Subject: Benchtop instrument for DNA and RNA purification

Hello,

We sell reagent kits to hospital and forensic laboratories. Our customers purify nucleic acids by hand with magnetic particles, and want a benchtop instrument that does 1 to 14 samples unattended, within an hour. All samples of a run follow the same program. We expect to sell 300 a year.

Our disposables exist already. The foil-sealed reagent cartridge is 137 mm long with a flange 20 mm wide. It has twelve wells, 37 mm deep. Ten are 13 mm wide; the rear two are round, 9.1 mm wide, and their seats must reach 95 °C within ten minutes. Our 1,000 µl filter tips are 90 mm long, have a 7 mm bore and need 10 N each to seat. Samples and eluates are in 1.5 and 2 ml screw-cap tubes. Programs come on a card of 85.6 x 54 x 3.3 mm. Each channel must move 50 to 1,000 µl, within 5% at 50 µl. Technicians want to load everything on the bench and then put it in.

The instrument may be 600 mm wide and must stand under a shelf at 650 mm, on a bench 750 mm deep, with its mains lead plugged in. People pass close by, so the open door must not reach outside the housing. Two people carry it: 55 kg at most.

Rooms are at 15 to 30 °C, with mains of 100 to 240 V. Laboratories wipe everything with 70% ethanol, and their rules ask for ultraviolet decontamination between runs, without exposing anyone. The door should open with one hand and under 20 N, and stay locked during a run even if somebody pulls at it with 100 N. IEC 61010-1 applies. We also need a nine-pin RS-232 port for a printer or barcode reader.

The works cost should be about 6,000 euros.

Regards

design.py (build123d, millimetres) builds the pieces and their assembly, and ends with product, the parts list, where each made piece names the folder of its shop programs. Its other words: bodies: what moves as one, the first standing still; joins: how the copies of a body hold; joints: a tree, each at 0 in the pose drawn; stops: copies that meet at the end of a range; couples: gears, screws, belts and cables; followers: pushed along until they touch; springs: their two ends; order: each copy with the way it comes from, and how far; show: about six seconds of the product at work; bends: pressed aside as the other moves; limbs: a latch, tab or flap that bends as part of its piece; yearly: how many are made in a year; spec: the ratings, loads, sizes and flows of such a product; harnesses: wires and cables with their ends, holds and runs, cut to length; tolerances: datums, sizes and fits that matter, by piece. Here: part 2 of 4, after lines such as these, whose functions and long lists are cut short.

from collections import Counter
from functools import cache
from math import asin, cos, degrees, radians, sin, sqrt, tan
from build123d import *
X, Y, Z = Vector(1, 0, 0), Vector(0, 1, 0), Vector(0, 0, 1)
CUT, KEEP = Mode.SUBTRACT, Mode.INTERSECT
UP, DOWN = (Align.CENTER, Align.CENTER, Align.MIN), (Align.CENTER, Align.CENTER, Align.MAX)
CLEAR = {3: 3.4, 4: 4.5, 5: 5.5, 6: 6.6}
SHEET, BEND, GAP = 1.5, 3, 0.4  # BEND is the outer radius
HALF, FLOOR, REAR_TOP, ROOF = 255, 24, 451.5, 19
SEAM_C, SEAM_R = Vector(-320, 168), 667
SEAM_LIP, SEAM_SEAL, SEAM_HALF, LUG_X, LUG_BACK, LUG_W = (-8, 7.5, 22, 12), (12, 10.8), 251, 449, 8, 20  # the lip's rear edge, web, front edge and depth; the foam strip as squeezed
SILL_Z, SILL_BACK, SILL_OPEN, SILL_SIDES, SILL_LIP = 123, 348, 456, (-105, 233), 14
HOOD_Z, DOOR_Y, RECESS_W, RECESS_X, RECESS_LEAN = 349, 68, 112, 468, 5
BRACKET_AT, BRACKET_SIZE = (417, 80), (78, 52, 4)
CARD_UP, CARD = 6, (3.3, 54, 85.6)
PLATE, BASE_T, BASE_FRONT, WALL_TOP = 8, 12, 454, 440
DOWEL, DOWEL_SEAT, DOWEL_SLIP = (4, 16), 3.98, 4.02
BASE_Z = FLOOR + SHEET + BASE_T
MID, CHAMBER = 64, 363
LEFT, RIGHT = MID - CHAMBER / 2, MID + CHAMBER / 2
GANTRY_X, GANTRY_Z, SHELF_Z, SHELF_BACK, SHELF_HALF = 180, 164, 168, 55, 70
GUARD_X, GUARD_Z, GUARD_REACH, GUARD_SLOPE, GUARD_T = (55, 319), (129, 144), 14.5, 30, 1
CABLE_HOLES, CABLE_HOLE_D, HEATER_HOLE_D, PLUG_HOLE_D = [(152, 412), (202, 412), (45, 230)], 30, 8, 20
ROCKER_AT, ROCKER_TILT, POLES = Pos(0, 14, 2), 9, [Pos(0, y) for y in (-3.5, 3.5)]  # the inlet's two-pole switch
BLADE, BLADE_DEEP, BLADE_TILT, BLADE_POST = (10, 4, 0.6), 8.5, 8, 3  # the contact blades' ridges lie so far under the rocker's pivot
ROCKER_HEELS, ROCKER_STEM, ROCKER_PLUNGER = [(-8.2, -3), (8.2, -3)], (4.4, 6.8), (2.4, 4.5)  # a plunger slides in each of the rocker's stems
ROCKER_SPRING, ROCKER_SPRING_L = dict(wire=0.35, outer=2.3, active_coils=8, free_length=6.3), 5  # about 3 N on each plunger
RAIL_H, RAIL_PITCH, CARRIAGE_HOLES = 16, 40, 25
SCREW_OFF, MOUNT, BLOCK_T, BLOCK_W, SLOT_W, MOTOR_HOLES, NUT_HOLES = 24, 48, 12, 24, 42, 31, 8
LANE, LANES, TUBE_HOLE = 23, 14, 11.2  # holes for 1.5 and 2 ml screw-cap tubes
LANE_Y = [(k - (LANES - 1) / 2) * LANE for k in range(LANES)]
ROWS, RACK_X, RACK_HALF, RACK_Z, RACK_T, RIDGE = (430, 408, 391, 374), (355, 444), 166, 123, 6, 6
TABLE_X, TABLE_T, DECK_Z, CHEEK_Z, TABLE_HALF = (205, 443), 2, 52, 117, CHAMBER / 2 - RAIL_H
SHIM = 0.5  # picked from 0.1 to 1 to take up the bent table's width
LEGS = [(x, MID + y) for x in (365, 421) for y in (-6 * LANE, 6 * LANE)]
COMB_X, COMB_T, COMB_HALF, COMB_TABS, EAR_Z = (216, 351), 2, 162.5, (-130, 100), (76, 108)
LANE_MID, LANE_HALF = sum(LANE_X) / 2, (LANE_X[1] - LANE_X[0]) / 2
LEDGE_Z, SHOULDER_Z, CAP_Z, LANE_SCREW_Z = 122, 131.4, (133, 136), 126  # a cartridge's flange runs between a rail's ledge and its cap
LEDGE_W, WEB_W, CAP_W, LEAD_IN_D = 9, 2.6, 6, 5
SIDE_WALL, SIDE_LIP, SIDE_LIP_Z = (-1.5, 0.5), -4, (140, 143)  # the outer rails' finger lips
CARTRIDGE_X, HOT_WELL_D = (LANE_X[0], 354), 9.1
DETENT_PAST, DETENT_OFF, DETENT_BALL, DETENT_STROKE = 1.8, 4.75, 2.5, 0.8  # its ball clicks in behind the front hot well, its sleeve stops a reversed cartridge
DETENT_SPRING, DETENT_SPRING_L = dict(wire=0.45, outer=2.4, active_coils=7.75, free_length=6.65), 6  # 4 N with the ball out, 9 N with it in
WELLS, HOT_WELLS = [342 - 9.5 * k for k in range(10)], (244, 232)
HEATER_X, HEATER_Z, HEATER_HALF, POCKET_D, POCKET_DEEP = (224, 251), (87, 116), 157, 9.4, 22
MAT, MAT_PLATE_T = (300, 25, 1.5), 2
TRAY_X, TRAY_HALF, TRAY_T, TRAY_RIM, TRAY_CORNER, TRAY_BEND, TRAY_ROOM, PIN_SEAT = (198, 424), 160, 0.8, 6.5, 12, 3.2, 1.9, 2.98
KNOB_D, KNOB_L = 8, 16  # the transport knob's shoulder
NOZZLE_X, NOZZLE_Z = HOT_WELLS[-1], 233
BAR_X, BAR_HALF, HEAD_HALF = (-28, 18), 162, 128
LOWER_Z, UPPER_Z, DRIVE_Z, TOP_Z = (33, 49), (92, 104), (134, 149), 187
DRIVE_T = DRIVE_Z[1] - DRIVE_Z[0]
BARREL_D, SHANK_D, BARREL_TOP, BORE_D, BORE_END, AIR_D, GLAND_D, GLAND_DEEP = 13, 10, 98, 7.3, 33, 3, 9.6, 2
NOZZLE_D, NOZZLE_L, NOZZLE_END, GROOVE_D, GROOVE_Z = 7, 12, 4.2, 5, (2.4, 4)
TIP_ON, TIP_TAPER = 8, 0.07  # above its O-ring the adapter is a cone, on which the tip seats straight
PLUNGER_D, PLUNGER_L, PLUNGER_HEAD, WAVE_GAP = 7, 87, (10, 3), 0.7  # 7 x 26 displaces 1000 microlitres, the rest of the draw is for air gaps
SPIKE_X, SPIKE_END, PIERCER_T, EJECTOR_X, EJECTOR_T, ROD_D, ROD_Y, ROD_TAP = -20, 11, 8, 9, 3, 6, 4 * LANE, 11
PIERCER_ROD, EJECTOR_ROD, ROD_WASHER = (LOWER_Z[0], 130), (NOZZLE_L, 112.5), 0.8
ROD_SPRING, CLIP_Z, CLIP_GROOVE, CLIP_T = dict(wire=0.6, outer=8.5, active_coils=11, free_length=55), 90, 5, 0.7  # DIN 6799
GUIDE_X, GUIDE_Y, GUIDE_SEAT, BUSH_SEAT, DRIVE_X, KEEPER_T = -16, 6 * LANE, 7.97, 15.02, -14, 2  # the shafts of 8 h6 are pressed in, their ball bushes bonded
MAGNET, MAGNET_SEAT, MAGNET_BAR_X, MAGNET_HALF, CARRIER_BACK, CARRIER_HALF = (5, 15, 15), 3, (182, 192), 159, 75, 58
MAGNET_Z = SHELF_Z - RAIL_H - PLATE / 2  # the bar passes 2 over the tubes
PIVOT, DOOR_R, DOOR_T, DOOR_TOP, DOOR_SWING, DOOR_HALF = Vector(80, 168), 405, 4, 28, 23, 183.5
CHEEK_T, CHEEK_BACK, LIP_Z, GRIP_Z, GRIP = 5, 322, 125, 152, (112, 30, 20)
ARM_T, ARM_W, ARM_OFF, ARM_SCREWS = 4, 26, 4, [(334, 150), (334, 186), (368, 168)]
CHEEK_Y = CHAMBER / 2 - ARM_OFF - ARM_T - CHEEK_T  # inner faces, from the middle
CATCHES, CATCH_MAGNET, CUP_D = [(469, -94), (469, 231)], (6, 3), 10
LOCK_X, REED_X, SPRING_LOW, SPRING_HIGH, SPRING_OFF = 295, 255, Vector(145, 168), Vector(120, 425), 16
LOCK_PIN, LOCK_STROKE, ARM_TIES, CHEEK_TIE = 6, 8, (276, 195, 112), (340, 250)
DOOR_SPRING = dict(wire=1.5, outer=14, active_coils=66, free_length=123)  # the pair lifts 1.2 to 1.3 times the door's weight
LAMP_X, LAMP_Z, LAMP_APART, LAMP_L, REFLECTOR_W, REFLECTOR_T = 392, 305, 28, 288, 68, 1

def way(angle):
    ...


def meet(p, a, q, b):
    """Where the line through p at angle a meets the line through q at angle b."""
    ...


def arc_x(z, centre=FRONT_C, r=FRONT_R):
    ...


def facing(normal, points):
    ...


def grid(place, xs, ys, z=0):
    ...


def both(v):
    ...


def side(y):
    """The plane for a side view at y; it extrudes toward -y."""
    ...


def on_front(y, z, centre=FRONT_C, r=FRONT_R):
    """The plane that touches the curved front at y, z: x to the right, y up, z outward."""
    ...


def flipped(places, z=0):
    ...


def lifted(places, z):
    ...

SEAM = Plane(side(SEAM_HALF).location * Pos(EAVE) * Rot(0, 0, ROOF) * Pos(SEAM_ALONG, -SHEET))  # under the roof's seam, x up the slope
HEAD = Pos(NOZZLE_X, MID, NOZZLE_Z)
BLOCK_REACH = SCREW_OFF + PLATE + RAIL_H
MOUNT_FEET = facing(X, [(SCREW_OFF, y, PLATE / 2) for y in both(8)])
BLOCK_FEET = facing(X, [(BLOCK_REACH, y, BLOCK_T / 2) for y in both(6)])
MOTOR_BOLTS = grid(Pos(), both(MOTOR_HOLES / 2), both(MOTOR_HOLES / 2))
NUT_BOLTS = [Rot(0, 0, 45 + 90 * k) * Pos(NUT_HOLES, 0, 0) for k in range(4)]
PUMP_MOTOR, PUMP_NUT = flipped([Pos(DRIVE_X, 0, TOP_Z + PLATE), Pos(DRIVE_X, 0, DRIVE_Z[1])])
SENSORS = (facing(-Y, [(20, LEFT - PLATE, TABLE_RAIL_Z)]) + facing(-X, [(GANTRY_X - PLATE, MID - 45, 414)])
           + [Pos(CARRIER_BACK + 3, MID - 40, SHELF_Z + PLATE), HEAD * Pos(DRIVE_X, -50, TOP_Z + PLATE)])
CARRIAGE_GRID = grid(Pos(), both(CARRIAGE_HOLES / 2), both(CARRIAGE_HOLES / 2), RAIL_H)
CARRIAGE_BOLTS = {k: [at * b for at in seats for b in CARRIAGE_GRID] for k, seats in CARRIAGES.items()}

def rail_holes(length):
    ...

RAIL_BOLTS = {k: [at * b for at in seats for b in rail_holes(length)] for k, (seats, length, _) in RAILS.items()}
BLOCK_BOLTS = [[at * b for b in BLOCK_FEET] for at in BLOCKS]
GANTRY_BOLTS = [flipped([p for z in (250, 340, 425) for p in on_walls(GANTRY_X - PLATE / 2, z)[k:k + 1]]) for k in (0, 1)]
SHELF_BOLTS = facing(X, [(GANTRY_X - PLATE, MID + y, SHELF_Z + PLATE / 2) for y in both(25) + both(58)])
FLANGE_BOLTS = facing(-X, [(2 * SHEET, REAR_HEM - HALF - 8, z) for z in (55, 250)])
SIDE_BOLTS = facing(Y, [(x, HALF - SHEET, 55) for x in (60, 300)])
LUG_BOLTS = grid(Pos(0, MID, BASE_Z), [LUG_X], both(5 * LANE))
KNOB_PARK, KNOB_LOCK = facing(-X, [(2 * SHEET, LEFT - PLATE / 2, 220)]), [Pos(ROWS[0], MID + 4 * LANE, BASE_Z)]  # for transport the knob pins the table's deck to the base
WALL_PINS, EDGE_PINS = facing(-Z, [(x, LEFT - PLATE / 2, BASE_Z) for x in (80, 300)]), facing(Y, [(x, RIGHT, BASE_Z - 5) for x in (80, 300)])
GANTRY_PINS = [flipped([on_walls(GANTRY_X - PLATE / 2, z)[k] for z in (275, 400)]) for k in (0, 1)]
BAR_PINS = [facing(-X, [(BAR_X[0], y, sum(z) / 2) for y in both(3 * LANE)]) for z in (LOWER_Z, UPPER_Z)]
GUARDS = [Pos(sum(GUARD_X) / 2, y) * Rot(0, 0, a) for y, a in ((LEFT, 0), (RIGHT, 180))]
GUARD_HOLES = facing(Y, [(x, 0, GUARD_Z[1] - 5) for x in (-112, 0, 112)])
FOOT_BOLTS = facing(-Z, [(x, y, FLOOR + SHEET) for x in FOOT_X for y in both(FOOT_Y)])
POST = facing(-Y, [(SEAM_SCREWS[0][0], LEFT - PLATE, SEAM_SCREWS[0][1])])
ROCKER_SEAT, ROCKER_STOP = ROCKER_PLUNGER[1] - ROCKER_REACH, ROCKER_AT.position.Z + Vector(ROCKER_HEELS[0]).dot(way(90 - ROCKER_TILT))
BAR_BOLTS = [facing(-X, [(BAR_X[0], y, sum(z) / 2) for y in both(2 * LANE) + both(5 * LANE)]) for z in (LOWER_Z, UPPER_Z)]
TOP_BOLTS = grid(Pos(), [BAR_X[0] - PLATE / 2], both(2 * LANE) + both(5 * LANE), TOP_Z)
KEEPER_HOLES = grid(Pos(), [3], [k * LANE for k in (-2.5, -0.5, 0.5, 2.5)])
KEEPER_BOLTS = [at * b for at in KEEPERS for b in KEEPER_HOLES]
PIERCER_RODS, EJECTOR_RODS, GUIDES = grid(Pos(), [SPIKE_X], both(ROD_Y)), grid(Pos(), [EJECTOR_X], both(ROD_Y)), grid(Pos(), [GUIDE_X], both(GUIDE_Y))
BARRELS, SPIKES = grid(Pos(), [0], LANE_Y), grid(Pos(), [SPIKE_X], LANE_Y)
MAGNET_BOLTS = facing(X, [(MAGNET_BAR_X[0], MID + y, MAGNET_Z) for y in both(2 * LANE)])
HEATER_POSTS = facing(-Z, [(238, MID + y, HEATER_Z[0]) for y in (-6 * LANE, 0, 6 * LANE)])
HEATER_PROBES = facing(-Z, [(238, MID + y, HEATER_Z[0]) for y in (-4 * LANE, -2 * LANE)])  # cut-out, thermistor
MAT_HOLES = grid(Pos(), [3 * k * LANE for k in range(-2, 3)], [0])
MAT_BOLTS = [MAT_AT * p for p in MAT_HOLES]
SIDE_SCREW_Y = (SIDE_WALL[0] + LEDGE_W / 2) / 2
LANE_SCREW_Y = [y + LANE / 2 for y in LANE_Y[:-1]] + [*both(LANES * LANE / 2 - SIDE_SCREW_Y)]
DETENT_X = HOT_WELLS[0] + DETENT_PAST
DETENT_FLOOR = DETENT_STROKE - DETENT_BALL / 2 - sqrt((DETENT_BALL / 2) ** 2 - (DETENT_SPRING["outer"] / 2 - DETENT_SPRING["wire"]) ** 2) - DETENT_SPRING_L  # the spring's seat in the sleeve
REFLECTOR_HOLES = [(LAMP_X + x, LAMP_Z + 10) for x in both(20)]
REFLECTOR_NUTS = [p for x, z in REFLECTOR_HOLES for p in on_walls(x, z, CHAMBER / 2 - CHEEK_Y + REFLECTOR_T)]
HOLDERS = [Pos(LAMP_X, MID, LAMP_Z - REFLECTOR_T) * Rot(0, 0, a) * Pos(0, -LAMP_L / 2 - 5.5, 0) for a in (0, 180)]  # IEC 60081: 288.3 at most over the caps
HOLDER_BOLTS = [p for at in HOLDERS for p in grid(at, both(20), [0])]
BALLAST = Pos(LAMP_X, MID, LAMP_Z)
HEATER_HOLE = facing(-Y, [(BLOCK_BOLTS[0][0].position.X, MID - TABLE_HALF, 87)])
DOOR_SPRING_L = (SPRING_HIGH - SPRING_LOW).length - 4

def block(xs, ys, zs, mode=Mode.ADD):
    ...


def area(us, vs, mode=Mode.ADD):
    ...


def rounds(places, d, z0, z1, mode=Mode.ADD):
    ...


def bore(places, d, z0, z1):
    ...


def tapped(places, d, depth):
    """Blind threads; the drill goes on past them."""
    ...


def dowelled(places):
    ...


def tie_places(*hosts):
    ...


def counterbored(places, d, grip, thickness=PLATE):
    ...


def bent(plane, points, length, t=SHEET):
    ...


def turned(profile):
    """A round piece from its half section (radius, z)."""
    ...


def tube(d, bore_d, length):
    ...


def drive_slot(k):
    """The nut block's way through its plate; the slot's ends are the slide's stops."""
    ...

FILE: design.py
def make_splash_guard():  # an eave over the table's rail and the slot to the electronics bay
    (low, top), length = GUARD_Z, GUARD_X[1] - GUARD_X[0]
    with BuildPart() as guard:
        bent(Plane.YZ.offset(-length / 2), [(0, top), (0, low, 2 * GUARD_T), (GUARD_REACH, low - GUARD_REACH * tan(radians(GUARD_SLOPE)))], length, GUARD_T)
        bore(GUARD_HOLES, CLEAR[3], 0, GUARD_T)
    return guard.part


def make_gantry():
    with BuildPart() as gantry:
        with BuildSketch(Plane.YZ.offset(GANTRY_X)):
            area((LEFT, RIGHT), (GANTRY_Z, WALL_TOP))
            with Locations((LEFT, GANTRY_Z), (RIGHT, GANTRY_Z)):
                RectangleRounded(36, 142, 6, mode=CUT)  # the door's arms swing here
        extrude(amount=-PLATE)
        drive_slot(1)
        tapped(GANTRY_BOLTS[0] + GANTRY_BOLTS[1], 4, 10)
        counterbored(SHELF_BOLTS, 4, 3.6)
        dowelled(GANTRY_PINS[0] + GANTRY_PINS[1])
        bore(RAIL_BOLTS["Lift"] + tie_places("Gantry-1"), 3, 0, -PLATE)
    return gantry.part


def make_shelf():
    with BuildPart() as shelf:
        block((SHELF_BACK, GANTRY_X - PLATE), (MID - SHELF_HALF, MID + SHELF_HALF), (SHELF_Z, SHELF_Z + PLATE))
        drive_slot(2)
        tapped(SHELF_BOLTS, 4, 10)
        bore(RAIL_BOLTS["Magnet"] + tie_places("Shelf-1"), 3, 0, -PLATE)
    return shelf.part


def motor_seat(at):
    bore([at], 22.2, 0, PLATE)  # NEMA 17
    bore([at * p for p in MOTOR_BOLTS], CLEAR[3], 0, PLATE)


def make_motor_mount():
    with BuildPart() as mount:
        Box(MOUNT, MOUNT, PLATE, align=UP)
        motor_seat(Pos())
        tapped(MOUNT_FEET, 4, 10)
    return mount.part


def make_nut_block():
    with BuildPart() as nut_block:
        block((-BLOCK_W / 2, BLOCK_REACH), both(BLOCK_W / 2), (0, BLOCK_T))
        bore([Pos()], 10.5, 0, BLOCK_T)
        bore(NUT_BOLTS, CLEAR[3], 0, BLOCK_T)
        tapped(BLOCK_FEET, 4, 10)
    return nut_block.part


# Worktable
def make_table():
    (back, front), low, r = TABLE_X, DECK_Z - TABLE_T, 2 * TABLE_T
    left, right = MID - TABLE_HALF, MID + TABLE_HALF - SHIM
    with BuildPart() as table:
        bent(Plane.YZ.offset(back), [(left, CHEEK_Z), (left, low, r), (right, low, r), (right, CHEEK_Z)], front - back - r, TABLE_T)
        bent(side(right - r - 2), [(front - 2 * r, low), (front, low, r), (front, RACK_Z - 1)], right - left - 2 * (r + 2), TABLE_T)
        with BuildSketch(Plane.XY.offset(DECK_Z)):
            with Locations(((ROWS[1] + ROWS[2]) / 2, MID)):
                RectangleRounded(ROWS[1] - ROWS[2] + 14, 2 * LANE_Y[-1] + 14, 7)  # for the tip holders
            with Locations((300, MID)):
                RectangleRounded(80, 2 * LANE_Y[-1], 7)
            for x, play in zip(COMB_X, (0.3, 1)):  # the rear comb locates the rack
                with Locations(*[(x, MID + y) for y in COMB_TABS]):
                    Rectangle(COMB_T + play, 12.5)
        extrude(amount=-TABLE_T, mode=CUT)
        with BuildSketch(side(right)):  # these slots take the cartridge rack's ears long before its wells reach the heater
            with Locations((COMB_X[0], CHEEK_Z)):
                SlotOverall(2 * (CHEEK_Z - EAR_Z[0] + 3), COMB_T + 0.6, rotation=90)
                Polygon((-6, 0), (0, -11), (6, 0), align=None)
        extrude(amount=right - left, mode=CUT)
        with BuildSketch(side(left + TABLE_T)):  # a keyhole: the heater's plug passes the large end, its wires slip over into the split grommet
            with Locations((HEATER_HOLE[0].position.X - PLUG_HOLE_D, HEATER_HOLE[0].position.Z)):
                Circle(PLUG_HOLE_D / 2)
                Rectangle(PLUG_HOLE_D, 3, align=(Align.MIN, Align.CENTER))
        extrude(amount=TABLE_T, mode=CUT)
        bore(KNOB_LOCK, KNOB_D + 0.5, 0, KNOB_L)
        bore(tie_places("Table-1"), CLEAR[3], 0, -TABLE_T)
        bore([Pos(*p) for p in LEGS], CLEAR[5], low, DECK_Z)
        bore(HEATER_POSTS, CLEAR[4], 0, HEATER_Z[0])
        bore(CARRIAGE_BOLTS["Table"], CLEAR[3] + 0.4, 0, TABLE_T + SHIM)
        bore(BLOCK_BOLTS[0], CLEAR[4] + 0.5, 0, TABLE_T)
        bore(HEATER_HOLE, HEATER_HOLE_D, 0, -TABLE_T)
    return table.part


def make_table_shim():
    with BuildPart() as shim:
        with BuildSketch():
            RectangleRounded(36, 34, 2)
        extrude(amount=SHIM)
        bore(lifted(CARRIAGE_GRID, -RAIL_H), CLEAR[3] + 0.4, 0, SHIM)
    return shim.part


def tray_form(inset, top):
    """The tray's outside, or with an inset its hollow, up to the height top."""
    with BuildPart() as form:
        with BuildSketch(Plane.XY.offset(BASE_Z + inset)):
            with Locations((sum(TRAY_X) / 2, MID)):
                RectangleRounded(TRAY_X[1] - TRAY_X[0] - 2 * inset, 2 * (TRAY_HALF - inset), TRAY_CORNER - inset)
        extrude(amount=top - inset)
        fillet(form.edges().group_by(Axis.Z)[0], TRAY_BEND - inset)
    return form.part


def make_drip_tray():  # one seamless pressing under tips and spikes; with the table run back it is drawn forward and tilted out
    outside, hollow = tray_form(0, TRAY_RIM), tray_form(TRAY_T, TRAY_RIM)
    with BuildPart() as tray:
        add(outside)
        add(hollow, mode=CUT)
    return tray.part


def make_tip_rack():
    (back, front), top = RACK_X, RACK_Z + RACK_T
    with BuildPart() as rack:
        block(RACK_X, (MID - RACK_HALF, MID + RACK_HALF), (RACK_Z, top))
        with BuildSketch(Plane.XY.offset(top)):  # the ridge keeps the cartridges in their lanes
            area((back, back + RIDGE), (MID - RACK_HALF, MID + RACK_HALF))
            with Locations(*[(back, MID + k * 5 * LANE) for k in (-1, 0, 1)]):
                Rectangle(20, 12, mode=CUT)
        extrude(amount=RIDGE)
        with Locations(*[(x, MID + y, top) for x in ROWS for y in LANE_Y]):
            CounterSinkHole(TUBE_HOLE / 2, TUBE_HOLE / 2 + 0.7, counter_sink_angle=90)
        bore([Pos(*p) for p in LEGS], 5, RACK_Z, top)
        bore(grid(Pos(0, MID), [(ROWS[1] + ROWS[2]) / 2], both(RACK_HALF - 4.5)), 4.5, RACK_Z, top)
    return rack.part


LEG_L = RACK_Z - DECK_Z
LEG = [(0, -6), (1.5, -6), (2.5, -4), (2.5, 0), (5, 0), (5, LEG_L), (1.95, LEG_L), (1.95, LEG_L + 1), (2.5, LEG_L + 1), (2.5, LEG_L + 5.5), (2, LEG_L + 6), (0, LEG_L + 6)]


def make_rack_leg():  # screwed in by a collet, with thread lock
    return turned(LEG)


def rack_end(top):
    """What the cartridge rack's two end plates share."""
    with BuildSketch() as view:
        area(both(COMB_HALF), (DECK_Z, top))
        chamfer(view.vertices().group_by(Axis.Y)[0], 4)
        with Locations(*[(y, DECK_Z) for y in COMB_TABS]):  # uneven tabs key the rack
            RectangleRounded(12, 10, 2)
        with Locations(*[(y, LANE_SCREW_Z) for y in LANE_SCREW_Y]):
            Circle(1.6, mode=CUT)
    return view.sketch


def make_rack_comb():
    plate = rack_end(SHOULDER_Z - 1.4)
    with BuildPart() as comb:
        with BuildSketch(Plane.YZ.offset(-COMB_T / 2)):
            add(plate)
            with Locations(*[(y, SHOULDER_Z) for y in LANE_Y]):
                RectangleRounded(LANE - LEDGE_W, 82, 3, mode=CUT)
        extrude(amount=COMB_T)
    return comb.part


def make_rack_stop():  # closes the lanes' rear ends; its ears run down the table's slots
    plate = rack_end(CAP_Z[1])
    with BuildPart() as stop:
        with BuildSketch(Plane.YZ.offset(-COMB_T / 2)):
            add(plate)
            with Locations((0, sum(EAR_Z) / 2)):
                RectangleRounded(2 * TABLE_HALF, EAR_Z[1] - EAR_Z[0], 1.5)
                with GridLocations(104, 0, 3, 1):
                    RectangleRounded(88, 48, 8, mode=CUT)
        extrude(amount=COMB_T)
    return stop.part


LANE_FLANK = [(LEDGE_W / 2, LEDGE_Z), (LEDGE_W / 2, SHOULDER_Z), (WEB_W / 2, SHOULDER_Z), (WEB_W / 2, CAP_Z[0]), (CAP_W / 2, CAP_Z[0]), (CAP_W / 2, CAP_Z[1])]
RAIL_SECTION = LANE_FLANK + [(-y, z) for y, z in LANE_FLANK[::-1]]
SIDE_SECTION = LANE_FLANK + [(SIDE_WALL[1], CAP_Z[1]), (SIDE_WALL[1], SIDE_LIP_Z[1]), (SIDE_LIP, SIDE_LIP_Z[1]), (SIDE_LIP, SIDE_LIP_Z[0]), (SIDE_WALL[0], SIDE_LIP_Z[0]), (SIDE_WALL[0], LEDGE_Z)]
MOUTH_Z = (SHOULDER_Z + CAP_Z[0]) / 2
RAIL_MOUTHS = facing(X, [(LANE_HALF, y, MOUTH_Z) for y in both(CAP_W / 2)])
DETENT_SEAT = facing(Y, [(DETENT_X - LANE_MID, LEDGE_W / 2, LANE_SCREW_Z)])


def rail_ends(y, z):
    return [p for sign in (-1, 1) for p in facing(X * sign, [(sign * LANE_HALF, y, z)])]


RACK_RAIL = RAIL_SECTION, rail_ends(0, LANE_SCREW_Z), RAIL_MOUTHS
SIDE_RAIL = SIDE_SECTION, rail_ends(SIDE_SCREW_Y, LANE_SCREW_Z), rail_ends(CAP_W / 2, MOUTH_Z)


def lane_rail(section, screws, mouths):
    with BuildPart() as rail:
        with BuildSketch(Plane.YZ):
            Polygon(*section, align=None)
        extrude(amount=LANE_HALF, both=True)
        tapped(screws, 3, 8)
        bore(DETENT_SEAT, 4, 0, -LEDGE_W)
        with Locations(*mouths):  # they lead the flange into its groove
            Cone(0, LEAD_IN_D / 2, LEAD_IN_D / 2, align=DOWN, mode=CUT)
    return rail.part


def make_rack_rail():
    return lane_rail(*RACK_RAIL)


def make_side_rail():
    return lane_rail(*SIDE_RAIL)


def make_heater_block():
    with BuildPart() as heater:
        block(HEATER_X, (MID - HEATER_HALF, MID + HEATER_HALF), HEATER_Z)
        with Locations(*[(x, MID + y, HEATER_Z[1]) for x in HOT_WELLS for y in LANE_Y]):
            CounterSinkHole(POCKET_D / 2, POCKET_D / 2 + 0.6, POCKET_DEEP, 90)
        tapped(HEATER_POSTS + HEATER_PROBES, 4, 8)
        tapped(MAT_BOLTS, 3, 8)
    return heater.part


def make_heater_plate():  # clamps the whole mat to the block, and guards it
    face = HEATER_X[0] - MAT[2]
    with BuildPart() as plate:
        with BuildSketch(Plane.YZ.offset(face)) as view:
            area((MID - HEATER_HALF, MID + HEATER_HALF), HEATER_Z)
            fillet(view.vertices(), 2)
        extrude(amount=-MAT_PLATE_T)
        bore(MAT_BOLTS, CLEAR[3], 0, MAT[2] + MAT_PLATE_T)
    return plate.part


# Pipettor head
def make_head_plate():
    with BuildPart() as plate:
        with BuildSketch(Plane.YZ.offset(BAR_X[0])):
            area(both(HEAD_HALF), (LOWER_Z[0], TOP_Z))
            with Locations((0, TOP_Z)):
                RectangleRounded(56, 14, 6, mode=CUT)
        extrude(amount=-PLATE)
        counterbored(BAR_BOLTS[0] + BAR_BOLTS[1] + [HEAD.inverse() * p for p in BLOCK_BOLTS[1]], 4, 3.6)
        counterbored([HEAD.inverse() * p for p in CARRIAGE_BOLTS["Lift"]], 3, 4.7)
        tapped(TOP_BOLTS, 4, 10)
        bore(BAR_PINS[0] + BAR_PINS[1], DOWEL_SEAT, 0, PLATE)
        bore([HEAD.inverse() * p for p in tie_places("Head plate-1")], 3, 0, -PLATE)
    return plate.part


def make_lower_bar():
    with BuildPart() as bar:
        block(BAR_X, both(BAR_HALF), LOWER_Z)
        bore(BARRELS, SHANK_D, *LOWER_Z)
        bore(PIERCER_RODS + EJECTOR_RODS, 10, *LOWER_Z)
        tapped(BAR_BOLTS[0], 4, 10)
        dowelled(BAR_PINS[0])
    return bar.part


def make_upper_bar():
    with BuildPart() as bar:
        block(BAR_X, both(BAR_HALF), UPPER_Z)
        bore(BARRELS, BARREL_D + 0.2, UPPER_Z[0], BARREL_TOP)  # its floor keeps the seal in
        bore(BARRELS, PLUNGER_D + 0.4, *UPPER_Z)
        bore(PIERCER_RODS + EJECTOR_RODS, CLEAR[6], *UPPER_Z)
        bore([Pos(DRIVE_X, 0)], 9.5, *UPPER_Z)
        bore(GUIDES, GUIDE_SEAT, *UPPER_Z)
        tapped(BAR_BOLTS[1], 4, 10)
        dowelled(BAR_PINS[1])
    return bar.part


def make_drive_bar():
    with BuildPart() as bar:
        block((BAR_X[0] + 1, BAR_X[1]), both(BAR_HALF), DRIVE_Z)
        bore(BARRELS, PLUNGER_D + 0.4, *DRIVE_Z)
        bore(BARRELS, PLUNGER_HEAD[0] + 0.5, DRIVE_Z[1] - WAVE_GAP - PLUNGER_HEAD[1], DRIVE_Z[1])  # a wave washer holds each head down, and lets its plunger find the seal
        bore(GUIDES, BUSH_SEAT, *DRIVE_Z)
        bore([PUMP_NUT], 10.5, 0, DRIVE_T)
        bore([PUMP_NUT * p for p in NUT_BOLTS], CLEAR[3], 0, DRIVE_T)
        tapped(KEEPER_BOLTS, 3, 7)
    return bar.part


def make_keeper():
    with BuildPart() as keeper:
        with BuildSketch():
            with Locations((3, 0)):
                RectangleRounded(16, 146, 2)
        extrude(amount=KEEPER_T)
        bore(KEEPER_HOLES, CLEAR[3], 0, KEEPER_T)
    return keeper.part


def make_motor_bar():
    with BuildPart() as bar:
        block((BAR_X[0] - PLATE, 12), both(GUIDE_Y + 10), (TOP_Z, TOP_Z + PLATE))
        motor_seat(PUMP_MOTOR)
        bore(TOP_BOLTS, CLEAR[4], 0, PLATE)
        bore(GUIDES, 8.1, TOP_Z, TOP_Z + PLATE)
        bore([HEAD.inverse() * SENSORS[3]], 8, 0, -PLATE)
        bore([HEAD.inverse() * p for p in tie_places("Motor bar-1")], 3, 0, -PLATE)
    return bar.part


def cone_r(z):
    return (NOZZLE_D + TIP_TAPER * (z - GROOVE_Z[1])) / 2


BARREL = [(AIR_D / 2, 0), (NOZZLE_END / 2, 0), (NOZZLE_D / 2 - 0.05, GROOVE_Z[0] - 0.5), (NOZZLE_D / 2 - 0.05, GROOVE_Z[0]), (GROOVE_D / 2, GROOVE_Z[0]), (GROOVE_D / 2, GROOVE_Z[1]),
          (NOZZLE_D / 2, GROOVE_Z[1]), (cone_r(NOZZLE_L), NOZZLE_L), (SHANK_D / 2 - 0.5, NOZZLE_L), (SHANK_D / 2 - 0.03, NOZZLE_L + 0.5), (SHANK_D / 2 - 0.03, LOWER_Z[1]),
          (BARREL_D / 2, LOWER_Z[1]), (BARREL_D / 2, BARREL_TOP), (GLAND_D / 2, BARREL_TOP), (GLAND_D / 2, BARREL_TOP - GLAND_DEEP), (BORE_D / 2, BARREL_TOP - GLAND_DEEP),
          (BORE_D / 2, BORE_END), (AIR_D / 2, BORE_END - 0.8)]

PLUNGER = [(0, 0), (PLUNGER_D / 2 - 0.6, 0), (PLUNGER_D / 2, 2), (PLUNGER_D / 2, PLUNGER_L - PLUNGER_HEAD[1]), (PLUNGER_HEAD[0] / 2, PLUNGER_L - PLUNGER_HEAD[1]), (PLUNGER_HEAD[0] / 2, PLUNGER_L), (0, PLUNGER_L)]
SPIKE_L = LOWER_Z[0] - PIERCER_T - SPIKE_END
SPIKE = [(0, 0), (0.2, 0), (3.5, 5), (3.5, SPIKE_L), (1.5, SPIKE_L), (1.5, SPIKE_L + 1.5), (2, SPIKE_L + 1.5), (2, SPIKE_L + 7), (1.5, SPIKE_L + 7.5), (0, SPIKE_L + 7.5)]


def make_syringe_barrel():
    return turned(BARREL)


def make_plunger():
    return turned(PLUNGER)


def make_spike():  # screwed in by a collet, with thread lock
    return turned(SPIKE)


def make_piercer_bar():
    zs = LOWER_Z[0] - PIERCER_T, LOWER_Z[0]
    with BuildPart() as bar:
        block((SPIKE_X - 7, SPIKE_X + 7), both(BAR_HALF - 4), zs)
        bore(SPIKES, 4, *zs)
        bore(PIERCER_RODS, CLEAR[4], *zs)
    return bar.part


def make_ejector_plate():
    with BuildPart() as plate:
        with BuildSketch(Plane.XY.offset(NOZZLE_L)):
            with Locations((4, 0)):
                RectangleRounded(24, 2 * BAR_HALF - 6, 2)
        extrude(amount=-EJECTOR_T)
        bore(BARRELS, NOZZLE_D + 1, 0, NOZZLE_L)  # passes the O-rings, not the tips' rims
        bore(EJECTOR_RODS, CLEAR[4], 0, NOZZLE_L)
    return plate.part


def push_rod(zs):
    with BuildPart() as rod:
        Cylinder(ROD_D / 2, zs[1] - zs[0], align=UP)
        chamfer(rod.edges().filter_by(GeomType.CIRCLE), 0.3)
        with BuildSketch(Plane.XZ):
            area((CLIP_GROOVE / 2, ROD_D), (CLIP_Z - zs[0] - 0.1, CLIP_Z - zs[0] + CLIP_T))
        revolve(axis=Axis.Z, mode=CUT)
        tapped([Pos(0, 0, zs[1] - zs[0])] + flipped([Pos()]), 4, ROD_TAP)
    return rod.part


def make_piercer_rod():
    return push_rod(PIERCER_ROD)


def make_ejector_rod():
    return push_rod(EJECTOR_ROD)


def coil(spring, length):  # the room that the coils take
    return tube(spring["outer"], spring["outer"] - 2 * spring["wire"], length)


def make_rod_spring():
    return coil(ROD_SPRING, CLIP_Z - LOWER_Z[1])


def make_magnet_bar():
    front, zs = MAGNET_BAR_X[1], (MAGNET_Z - 8, MAGNET_Z + 8)
    with BuildPart() as bar:
        block(MAGNET_BAR_X, (MID - MAGNET_HALF, MID + MAGNET_HALF), zs)
        with Locations(*[(front, MID + y, MAGNET_Z) for y in LANE_Y]):
            Box(2 * MAGNET_SEAT, MAGNET[1] + 0.2, 16, mode=CUT)
        bore(MAGNET_BOLTS, CLEAR[3], 0, front - MAGNET_BAR_X[0])
    return bar.part


def make_magnet_carrier():
    with BuildPart() as carrier:
        block((CARRIER_BACK, MAGNET_BAR_X[0]), (MID - CARRIER_HALF, MID + CARRIER_HALF), (SHELF_Z - RAIL_H - PLATE, SHELF_Z - RAIL_H))
        counterbored(CARRIAGE_BOLTS["Magnet"], 3, 4.7)
        counterbored(BLOCK_BOLTS[2], 4, 3.6)
        tapped(MAGNET_BOLTS, 3, 9)
    return carrier.part


# Door
GRIP_AT = on_front(DOOR_Y, GRIP_Z, PIVOT, DOOR_R)
LIP_FRONT = arc_x(LIP_Z, PIVOT, DOOR_R - DOOR_T)


def grip_outline(grow):
    with BuildSketch() as shape:
        Rectangle(GRIP[0] + 2 * grow, GRIP[1] + 2 * grow)
        fillet(shape.vertices().group_by(Axis.Y)[-1], 18 + grow)
        fillet(shape.vertices().group_by(Axis.Y)[0], 6 + grow)
    return shape.sketch


def make_door_skin():
    foot = degrees(asin((LIP_Z + 3 - PIVOT.Y) / DOOR_R))
    low, high = PIVOT + way(foot) * DOOR_R, PIVOT + way(DOOR_TOP - 1) * DOOR_R
    opening = grip_outline(0.2)
    with BuildPart() as skin:
        bent(side(DOOR_Y + DOOR_HALF), [tuple(low - way(foot + 90) * 4), (*tuple(meet(low, foot + 90, high, DOOR_TOP + 89))[:2], DOOR_R), tuple(high + way(DOOR_TOP + 89) * 7)], 2 * DOOR_HALF, DOOR_T)
        with BuildSketch(GRIP_AT):
            add(opening)
        extrude(amount=-10, mode=CUT)
    return skin.part


def make_door_cheek():
    r = DOOR_R - DOOR_T
    with BuildPart() as cheek:
        with BuildSketch(side(0)):
            with Locations(PIVOT):
                Circle(r)
            area((CHEEK_BACK, 600), (LIP_Z, PIVOT.Y + r * sin(radians(DOOR_TOP - 1))), KEEP)
            area((SILL_OPEN, 600), (0, LIP_Z + DOOR_T), CUT)
            with Locations(*ARM_SCREWS, *REFLECTOR_HOLES):
                Circle(2.5, mode=CUT)
            with Locations(CHEEK_TIE):
                Circle(2, mode=CUT)
        extrude(amount=CHEEK_T)
    return cheek.part


def make_door_lip():
    with BuildPart() as lip:
        block((SILL_OPEN, LIP_FRONT), (DOOR_Y - DOOR_HALF, DOOR_Y + DOOR_HALF), (LIP_Z, LIP_Z + DOOR_T))
    return lip.part


def make_door_grip():
    rim, cup, hollow = grip_outline(3), grip_outline(0), grip_outline(-2.5)
    drum = GRIP_AT.to_local_coords(Solid.make_cylinder(DOOR_R, 2 * HALF, Plane((PIVOT.X, HALF, PIVOT.Y), x_dir=-X, z_dir=-Y)))
    with BuildPart() as grip:
        with BuildSketch(Plane.XY.offset(1.5)):
            add(rim)
        extrude(amount=-3)
        fillet(grip.edges().group_by(Axis.Z)[-1], 1.2)
        add(drum, mode=CUT)
        with BuildSketch(Plane.XY.offset(0.5)):
            add(cup)
        extrude(amount=-GRIP[2] - 0.5)
        with BuildSketch(Plane.XY.offset(1.5)):
            add(hollow)
        extrude(amount=1 - GRIP[2], mode=CUT)
    return grip.part


def make_door_strike():
    with BuildPart() as strike:
        with BuildSketch():
            RectangleRounded(16, 26, 2)
        extrude(amount=1)
    return strike.part


CUP = [(0, -10), (4.4, -10), (5, -9.4), (5, -2), (4.3, -2), (4.3, 0), (7, 0), (7, 1), (3.05, 1), (3.05, 1 - CATCH_MAGNET[1]), (0, 1 - CATCH_MAGNET[1])]


def make_magnet_cup():  # a panel nut holds it, at 2 N m
    return turned(CUP)


def make_door_arm():
    with BuildPart() as arm:
        with BuildSketch(side(0)) as view:
            with Locations(*ARM_SCREWS):
                Circle(10)
            make_face(Wire.make_polygon(ARM_SCREWS).offset_2d(10).edges())
            area((PIVOT.X, ARM_SCREWS[0][0]), (PIVOT.Y - ARM_W / 2, PIVOT.Y + ARM_W / 2))
            with Locations(PIVOT):
                Circle(ARM_W / 2)
                Circle(6, mode=CUT)
            with Locations((LOCK_X, PIVOT.Y)):
                Circle(LOCK_PIN / 2 + 1, mode=CUT)
            with Locations((REED_X, PIVOT.Y)):
                Circle(3.1, mode=CUT)
            with Locations(*ARM_SCREWS, SPRING_LOW):
                Circle(2, mode=CUT)
            with Locations(*[(x, PIVOT.Y) for x in ARM_TIES]):
                Circle(1.5, mode=CUT)
        extrude(amount=ARM_T)
    return arm.part


BUSH_L = ARM_OFF + ARM_T + 0.2
PIVOT_BUSH = [(3.1, 0), (10, 0), (10, ARM_OFF), (5.95, ARM_OFF), (5.95, BUSH_L - 0.3), (5.65, BUSH_L), (3.1, BUSH_L)]


def make_pivot_bush():
    return turned(PIVOT_BUSH)


def make_door_spring():
    return coil(DOOR_SPRING, DOOR_SPRING_L)


def make_reflector():
    (back, front), r = (LAMP_X + x for x in both(REFLECTOR_W / 2)), 2 * REFLECTOR_T
    left, right = MID - CHEEK_Y, MID + CHEEK_Y
    with BuildPart() as reflector:
        bent(side(right - r), [(front, LAMP_Z - 30), (front, LAMP_Z, r), (back, LAMP_Z, r), (back, LAMP_Z - 30)], 2 * (CHEEK_Y - r), REFLECTOR_T)
        bent(Plane.YZ.offset(back + r + 1), [(left, LAMP_Z + 18), (left, LAMP_Z - REFLECTOR_T, r), (right, LAMP_Z - REFLECTOR_T, r), (right, LAMP_Z + 18)], REFLECTOR_W - 2 * r - 2, REFLECTOR_T)
        bore(REFLECTOR_NUTS, CLEAR[4], 0, -REFLECTOR_T)
        bore(HOLDER_BOLTS + grid(BALLAST, [0], both(45), -REFLECTOR_T), CLEAR[3], 0, REFLECTOR_T)
        bore(HOLDERS, 9, 0, REFLECTOR_T)
        bore(tie_places("Reflector-1"), CLEAR[3], 0, -REFLECTOR_T)
    return reflector.part


# Bought parts, to their sizes
HEADS = {"ISO4762": {3: (5.5, 3), 4: (7, 4), 5: (8.5, 5)}, "ISO7380": {3: (5.7, 1.65), 4: (7.6, 2.2), 6: (10.5, 3.3)},
         "ISO10642": {3: (6.7, 1.85), 4: (9, 2.5)}, "TAPPING": {2.2: (4.2, 1.8), 2.9: (5.5, 2.4)}}


@cache
def make_screw(size):
    kind, thread = size.split()
    d, length = map(float, thread.lstrip("M").split("x"))
    across, high = HEADS[kind][d]
    top = 0 if kind == "ISO10642" else high
    head = {"ISO4762": [(d / 2, 0), (across / 2, 0), (across / 2, high)], "ISO10642": [(d / 2, -high), (across / 2, 0)]}.get(
        kind, [(d / 2, 0), (across / 2, 0), (across / 2, 0.2 * high), (0.42 * across, 0.65 * high), (0.26 * across, high)])
    with BuildPart() as screw:
        add(turned([(0, -length), (d / 2, -length), *head, (0, top)]))
        with BuildSketch(Plane.XY.offset(top)):
            RegularPolygon(0.36 * d, 6)
        extrude(amount=-0.6 * high, mode=CUT)
    return screw.part


def make_nut(d, flats, high):
    with BuildPart() as nut:
        with BuildSketch():
            RegularPolygon(flats / 2, 6, major_radius=False)
            Circle(d / 2, mode=CUT)
        extrude(amount=high)
    return nut.part


def make_rod_clip():
    with BuildPart() as clip:
        with BuildSketch():
            Circle(5.5)
            Circle(CLIP_GROOVE / 2, mode=CUT)
            area((0, -6), both(2.05), CUT)
        extrude(amount=CLIP_T)
    return clip.part


def make_standoff(d, flats, length, stud):
    with BuildPart() as standoff:
        with BuildSketch():
            RegularPolygon(flats / 2, 6, major_radius=False)
        extrude(amount=length)
        Cylinder(d / 2, stud, align=DOWN)
        bore([Pos(0, 0, length)], d, 0, -2.4 * d)
    return standoff.part


def make_o_ring(bore_d, cord):
    return Torus((bore_d + cord) / 2, cord / 2)


def make_box(size):
    return Box(*size, align=UP)


def make_pin(d, length):
    return Cylinder(d / 2, length, align=UP)


def rail_bar(length, play):
    with BuildPart() as bar:
        with BuildSketch(Plane.YZ):
            area(both(7.5 + play), (0, 10 + play))
            with Locations((-7.5 - play, 6.3), (7.5 + play, 6.3)):
                Rectangle(2.4, 2 - 2 * play, mode=CUT)
        extrude(amount=length / 2, both=True)
    return bar.part


def make_rail(length):
    with BuildPart() as rail:
        add(rail_bar(length, 0))
        with Locations(*lifted(rail_holes(length), 10)):
            CounterBoreHole(1.75, 3, 4.5)
    return rail.part


def make_carriage():
    with BuildPart() as carriage:
        block(both(21.7), both(16), (4, RAIL_H))
        block(both(29.4), both(15.5), (4, RAIL_H - 0.6))
        add(rail_bar(60, 0.15), mode=CUT)
        bore(CARRIAGE_GRID, 3, 0, -4.5)
    return carriage.part


def make_motor(length):
    with BuildPart() as motor:
        Box(42.3, 42.3, length, align=DOWN)
        chamfer(motor.edges().filter_by(Axis.Z), 4.5)
        Cylinder(11, 2, align=UP)
        block(both(8), (-27, -21), (1 - length, 9 - length))  # socket
        bore([Pos()], 8.2, 2, -7)
        bore(MOTOR_BOLTS, 3, 0, -4.5)
    return motor.part


def make_lead_screw(length):
    return turned([(0, -7), (4, -7), (4, length - 1), (3, length), (0, length)])


def make_lead_nut():
    with BuildPart() as nut:
        add(turned([(4, -3.5), (11, -3.5), (11, 0), (5.1, 0), (5.1, 11.5), (4, 11.5)]))
        bore(NUT_BOLTS, 3, 0, -3.5)
    return nut.part


def make_lock_solenoid():
    return turned([(LOCK_PIN / 2 + 0.1, -PLATE), (5, -PLATE), (5, 0), (9.5, 0), (9.5, 34), (0, 34), (0, 20), (LOCK_PIN / 2 + 0.1, 20)])


def make_stud_part(d, high, stud, size=4):
    """A round part on a threaded stud."""
    return turned([(0, -stud), (size / 2, -stud), (size / 2, 0), (d / 2, 0), (d / 2, high), (0, high)])


def make_spring_post(reach, stud):
    with BuildPart() as post:
        with BuildSketch():
            RegularPolygon(3.5, 6, major_radius=False)
        extrude(amount=2)
        rounds([Pos()], 4, -stud, reach + 7)
        rounds(lifted([Pos()], reach - 2.5) + lifted([Pos()], reach + 1), 6, 0, 1.5)  # the spring's loop lies between these collars
    return post.part


def make_grommet(d, t, lip):
    r, inner = d / 2, d / 2 - 2 * lip / 3
    return turned([(inner, -t - lip), (r + lip, -t - lip), (r + lip, -t), (r, -t), (r, 0), (r + lip, 0), (r + lip, lip), (inner, lip)])


def make_tie_mount():
    with BuildPart() as mount:
        Box(10, 15, 4, align=UP)
        block(both(5), both(2.9), (TIE_T, 4), CUT)  # takes a screw head, or keeps a nut from turning
        block(both(2), both(7.5), (TIE_T, 3), CUT)
        bore([Pos()], 3.2, 0, TIE_T)
    return mount.part


def make_clinch_nut():
    return turned([(2, -0.9), (2.7, -0.9), (2.7, 0), (3.95, 0), (3.95, 2), (2, 2)])


def make_jack_post():
    with BuildPart() as post:
        with BuildSketch():
            RegularPolygon(2.5, 6, major_radius=False)
        extrude(amount=4.5)
        Cylinder(1.5, 6, align=DOWN)
        bore([Pos()], 2.85, 0.7, 4.5)  # 4-40 UNC
    return post.part


def make_transport_knob():
    return turned([(0, -8), (2, -8), (2, 0), (KNOB_D / 2, 0), (KNOB_D / 2, KNOB_L), (9, KNOB_L), (9, KNOB_L + 8), (8, KNOB_L + 9), (0, KNOB_L + 9)])


def make_detent():
    lip, wall = (DETENT_BALL / 2 + play for play in both(0.03))  # the rolled lip keeps the ball in against its spring
    return turned([(0, -9), (2, -9), (2, 0), (lip, 0), (lip, -0.15), (wall, -0.15), (wall, DETENT_FLOOR), (0, DETENT_FLOOR)])


def make_detent_ball():
    return Pos(0, 0, DETENT_STROKE - DETENT_BALL / 2) * Sphere(DETENT_BALL / 2)


def make_detent_spring(pressed=0):
    return coil(DETENT_SPRING, DETENT_SPRING_L - pressed)


def make_heater_mat():
    with BuildPart() as mat:
        Box(*MAT, align=UP)
        bore(MAT_HOLES, 5, 0, MAT[2])
    return mat.part


def make_supply():
    with BuildPart() as supply:
        block((-107.5, 90.5), both(57.5), (0, 30))
        block((90.5, 107.5), both(57.5), (0, 1.5))
        block((90.5, 105.5), (-55, 32), (0, 17))  # nine screw terminals
        block((90.5, 107.5), (-55, 32), (17, 18))  # their cover
        bore(grid(Pos(), both(75), both(25)), 4, 0, 4)
    return supply.part


C14_PINS = [Pos(x, y - 13.5) for x, y in ((-7, -2), (0, 2), (7, -2))]  # IEC 60320


def make_inlet():
    with BuildPart() as inlet:
        with BuildSketch():
            RectangleRounded(31, 51.5, 2)
            SlotOverall(50, 10)
        extrude(amount=3)
        with BuildSketch():
            RectangleRounded(27.1, 47.1, 2.3)
        extrude(amount=-24)
        block(both(12.3), (-21.8, -5.2), (-13.5, 3), CUT)
        with Locations(*lifted(C14_PINS, -13.5)):
            Box(2, 4, 12, align=UP)
        block(both(9.6), (7.5, 20.5), (ROCKER_STOP, 3), CUT)  # the rocker's heels land on its floor
        with Locations(ROCKER_AT):
            Box(BLADE[0] + 2, 13, BLADE_DEEP + BLADE_POST, align=DOWN, mode=CUT)
        block(both(12), (-3.7, 4.3), (2, 3), CUT)  # fuse drawer
        with Locations((0, -11.5, -28), (-4, 17.5, -28), (4, 17.5, -28)):
            Box(0.8, 4.8, 8)
        with Locations((-20, 0, 3), (20, 0, 3)):
            CounterSinkHole(1.7, 3.36, counter_sink_angle=90)
    return inlet.part


def make_rocker():
    with BuildPart() as rocker:
        with BuildSketch(Plane.XZ):
            Polygon((-8.8, 3.2), *ROCKER_HEELS, (8.8, 3.2), (0, 1.8), align=None)
        extrude(amount=6.3, both=True)
        rounds(POLES, ROCKER_STEM[0], 0, -ROCKER_STEM[1])
        bore(POLES, ROCKER_PLUNGER[0] + 0.1, -ROCKER_STEM[1], ROCKER_SEAT + ROCKER_SPRING_L)
    return rocker.part


def make_rocker_plunger():
    d, length = ROCKER_PLUNGER
    with BuildPart() as plunger:
        Cylinder(d / 2, length - d / 2, align=DOWN)
        with Locations((0, 0, d / 2 - length)):
            Sphere(d / 2)
    return plunger.part


def make_rocker_spring():
    return coil(ROCKER_SPRING, ROCKER_SPRING_L)


def make_contact_blade():
    length, width, t = BLADE
    x, z = length / 2, -length / 2 * tan(radians(BLADE_TILT))
    with BuildPart() as blade:
        with BuildSketch(Plane.XZ):
            Polygon((0, 0), (-x, z), (-x, z - t), (0, -t), (x, z - t), (x, z), align=None)
            area(both(0.4), (-t, -BLADE_POST))
        extrude(amount=width / 2, both=True)
    return blade.part


BOOT = Pos(0, 0, 18) * Rot(-30, 0, 0)


def make_cord_plug():
    with BuildPart() as plug:
        block(both(12), both(8), (-16.5, 0))
        with Locations(*[p * Pos(0, 13.5, -16.5) for p in C14_PINS]):
            Box(1.96, 4, 14, align=UP, mode=CUT)  # the contacts grip the pins
        block(both(12), both(10), (0, 20))
        add(BOOT * turned([(0, -2), (8, -2), (7, 14), (5.5, 14), (5.5, 16), (6.5, 16), (6, 22), (4.5, 22), (4.5, 24), (5.5, 24), (5, 32), (0, 32)]))
    return plug.part


def make_fan_frame():
    with BuildPart() as frame:
        with BuildSketch():
            RectangleRounded(60, 60, 4)
            Circle(28.5, mode=CUT)
        extrude(amount=25)
        block(both(29), both(2), (0, 3))
        Cylinder(15.5, 3, align=UP)
        Cylinder(1.5, 20, align=UP)
        bore(grid(Pos(), both(25), both(25)), 4.3, 0, 25)
    return frame.part


def make_fan_rotor():
    with BuildPart() as rotor:
        add(turned([(1.55, 3.1), (15.5, 3.1), (15.5, 24), (0, 24), (0, 20.1), (1.55, 20.1)]))
        with Locations(*[Rot(0, 0, 360 * k / 7) * Pos(20.5, 0, 14) * Rot(50, 0, 0) for k in range(7)]):
            Box(12, 18, 1.2)
    return rotor.part


def make_data_socket():
    with BuildPart() as socket:
        block(both(15.4), both(6.3), (-4, 0))
        block(both(8.5), both(4.2), (-10, 6.5))
        block(both(7.5), both(3.2), (1, 7), CUT)
        bore(grid(Pos(), both(12.5), [0]), 3, 0, -4)
    return socket.part


def make_display():
    with BuildPart() as display:
        block(both(49), both(30), (-1.6, 0))
        block(both(43), both(19), (0, 7.6))
        block((-36, -24), (-25, -20), (-7.6, -1.6))  # socket
        bore(grid(Pos(), both(46.5), both(27.5)), 2.6, 0, -1.6)
    return display.part


def make_status_lamp():
    with BuildPart() as lamp:
        add(turned([(0, 0), (1.9, 0), (1.9, 1), (1.5, 1), (1.5, 3.66), (1.3, 4.4), (0.75, 4.96), (0, 5.16)]))
        with Locations((-1.25, 0), (1.25, 0)):
            Box(0.5, 0.5, 4, align=DOWN)
    return lamp.part


def make_card_socket():
    with BuildPart() as socket:
        block(both(5), both(36), (0, -3))
        block(both(5), both(28.5), (0, -12))
        block(both(CARD[0] / 2 + 0.05), both(CARD[1] / 2 + 0.1), (0, -5), CUT)
        with BuildSketch():  # its mouth is wider than the guide
            Rectangle(CARD[0] + 1.8, CARD[1] + 1.8)
        extrude(amount=-1.6, taper=30, mode=CUT)
        bore(grid(Pos(), [0], both(32)), 3.2, 0, -3)
    return socket.part


def make_lamp_holder():
    with BuildPart() as holder:
        block(both(25), both(5), (0, -25))
        Cylinder(4, 4, align=UP)
        for x in both(LAMP_APART / 2):
            block((x - 1.2, x + 1.2), (-2, 5), (-11.4, -18.6), CUT)
            block((x - 0.8, x + 0.8), (-2, 5), (-18.6, -25), CUT)  # the contact clip's mouth
        bore(grid(Pos(), both(20), [0]), 3, 0, -8)
    return holder.part


def make_uv_tube():
    with BuildPart() as lamp:
        rounds(facing(Y, [(0, 0, 0)]), 16, *both(LAMP_L / 2))
        rounds(facing(Y, [(0, 0, z) for z in both(2.4)]), 2.4, *both(LAMP_L / 2 + 6.5))  # G5 pins
    return lamp.part


def make_ballast():
    with BuildPart() as ballast:
        block(both(14), both(50), (0, 3))
        block(both(14), both(40), (0, 18))
        bore(grid(Pos(), [0], both(45)), 3, 0, 3)
    return ballast.part


def make_tip():  # only its slender stem enters a well: 45 microlitres lie below the magnet
    seat = GROOVE_Z[1] - TIP_ON
    return turned([(4, 0), (4.5, 0), (4.5, -10), (4, -10), (3.9, -42), (1.2, -48), (0.7, -90), (0.35, -90), (0.7, -48), (3.3, -42), (NOZZLE_D / 2, -9), (NOZZLE_D / 2, seat), (cone_r(TIP_ON - 0.5), -0.5)])


def make_tip_holder():
    return turned([(4.7, 2), (6.5, 2), (6.5, 0), (5.4, 0), (4.8, -82.5), (0, -82.5), (0, -81.7), (4.1, -81.7), (4.2, -1), (4.7, -1)])


def make_tube(foot):
    return turned([(4.2, 9), (5.2, 9), (5.2, 1.2), (6.5, 1.2), (6.5, 0), (5.25, 0), (5.25, -18), (foot, -36), (0, -36), (0, -35), (foot - 1, -35), (4.2, -18)])


def make_cartridge():
    deep = SHOULDER_Z - HEATER_Z[1] + POCKET_DEEP - 0.4
    wells, hot = [Pos(x, 0) for x in WELLS], [Pos(x, 0) for x in HOT_WELLS]
    with BuildPart() as cartridge:
        block(CARTRIDGE_X, both(10), (0, 1.2))
        chamfer(cartridge.edges().filter_by(Axis.Z).group_by(Axis.X)[0], 2)
        block((WELLS[-1] - 4.75, WELLS[0] + 4.75), both(6.5), (0, -deep))
        rounds(hot, HOT_WELL_D, 0, 3 - deep)
        with Locations(*lifted(hot, 3 - deep)):  # cones find the heater's pockets
            Cone(2.5, HOT_WELL_D / 2, 3, align=DOWN)
            Cone(2.4, 4, 2.2, align=DOWN, mode=CUT)
        bore(hot, 8, 1.2, 3 - deep)
        bore(wells, 8, 1.2, 0.8 - deep)
    return cartridge.part


# Where each copy stands
HERE = [Pos()]


def tie(host, at, normal, along):
    return host, Plane(at, x_dir=along, z_dir=normal).location


def in_bay(x, z, along):
    return tie("Left wall-1", (x, LEFT - PLATE, z), -Y, along)


TIES = {  # the piece that each tie mount is screwed to, and its place, x along the wires
    "mains1": tie("Rear panel-1", (2 * SHEET, -207, 95), X, Z), "mains2": tie("Base-1", (62, -207, BASE_Z), Z, X),
    "dc1": tie("Base-1", (62, -164, BASE_Z), Z, X), "dc2": in_bay(25, 140, Z), "dc3": in_bay(90, 180, X), "dc4": in_bay(153, 218, Z),
    "table1": in_bay(52, 112, Z), "table2": in_bay(120, 138, X), "table3": in_bay(245, 138, X), "table4": in_bay(322, 165, Z), "table5": in_bay(300, 225, Z),
    "lift": tie("Gantry-1", (GANTRY_X - PLATE, -55, 412), -X, Y), "magnet1": tie("Gantry-1", (GANTRY_X - PLATE, -70, 360), -X, Z),
    "magnet2": tie("Gantry-1", (GANTRY_X - PLATE, -10, 245), -X, Z), "magnet3": tie("Shelf-1", (120, 5, SHELF_Z + PLATE), Z, X),
    "pump0": tie("Gantry-1", (GANTRY_X, -96, 385), X, Z), "pump1": tie("Gantry-1", (GANTRY_X, -96, 350), X, Z), "pump2": tie("Head plate-1", (NOZZLE_X + BAR_X[0] - PLATE, -48, 390), -X, Z),
    "pump3": tie("Motor bar-1", (215, -22, NOZZLE_Z + TOP_Z + PLATE), Z, Y),
    "heater1": tie("Table-1", (250, -45, DECK_Z), Z, Y), "heater2": in_bay(182, 232, Z), "door": in_bay(250, 222, Z),
    "uv1": tie("Reflector-1", (374, -35, LAMP_Z), Z, Y), "uv2": tie("Door cheek-1", (CHEEK_TIE[0], MID - CHEEK_Y, CHEEK_TIE[1]), Y, Z),
    **{f"uv{k}": tie("Door arm-1", (x, LEFT + ARM_OFF + ARM_T, PIVOT.Y), Y, X) for k, x in enumerate(ARM_TIES, 3)},
    "uv6": tie("Left wall-1", (45, LEFT, 190), Y, Z), "uv7": in_bay(95, 300, X), "rear1": in_bay(95, 335, X), "rear2": in_bay(45, 320, X),
    "panel": in_bay(338, 385, X), "card": in_bay(338, 235, X)}
TIE_T, TIE_SHEETS = 1.5, {"Rear panel-1": SHEET, "Table-1": TABLE_T, "Reflector-1": REFLECTOR_T, "Door cheek-1": CHEEK_T}  # sheets take a screw from behind and a nut, plates are tapped
TAPPED_TIES = [(host, at) for host, at in TIES.values() if host not in TIE_SHEETS]
TIE_BOLTS = [p for host, t in TIE_SHEETS.items() for p in flipped(tie_places(host), -t)]
COVER_SEATS = lifted(LUG_BOLTS + SIDE_BOLTS, SHEET) + lifted(FLANGE_BOLTS, 2 * SHEET)
ON_HEAD = lambda places, z=0: [HEAD * p * Pos(0, 0, z) for p in places]
RODS = lifted(PIERCER_RODS, PIERCER_ROD[1]) + lifted(EJECTOR_RODS, EJECTOR_ROD[1])
WARE_Y = MID + LANE_Y[7]
PLACES = {
    "Rear cover": HERE, "Right cover": HERE, "Rear panel": HERE, "Upper filter": HERE, "Lower filter": HERE, "Column side": HERE, "Column front": HERE,
    "Column wall": HERE, "Hood": HERE, "Hood side": HERE, "Sill top": HERE, "Sill side": HERE, "Sill recess": HERE, "Panel bezel": HERE,
    "Sill front": [Pos(0, DOOR_Y - RECESS_W / 2), Pos(0, HALF - SHEET)], "Foot": FOOT_BOLTS, "Cover post": POST,
    "Seam lip": [SEAM.location], "Seam seal": [SEAM.location * Pos(0, SHEET - SEAM_LIP[3] + SEAM_SEAL[1] / 2)], "Clinch nut": flipped(FLANGE_BOLTS), "Transport knob": lifted(KNOB_PARK, SHEET),
    "Cover lug": LUG_BOLTS + [side(2 * SHEET - HALF).location * Pos(arc_x(z, SEAM_C, SEAM_R) - LUG_BACK, z) for z in (60, 380)],
    "Dowel": lifted(WALL_PINS + GANTRY_PINS[0] + GANTRY_PINS[1] + EDGE_PINS + ON_HEAD(BAR_PINS[0] + BAR_PINS[1]), -DOWEL[1] / 2), "Splash guard": GUARDS,
    "Reader bracket": [side(-HALF).location * Pos(*BRACKET_AT)],
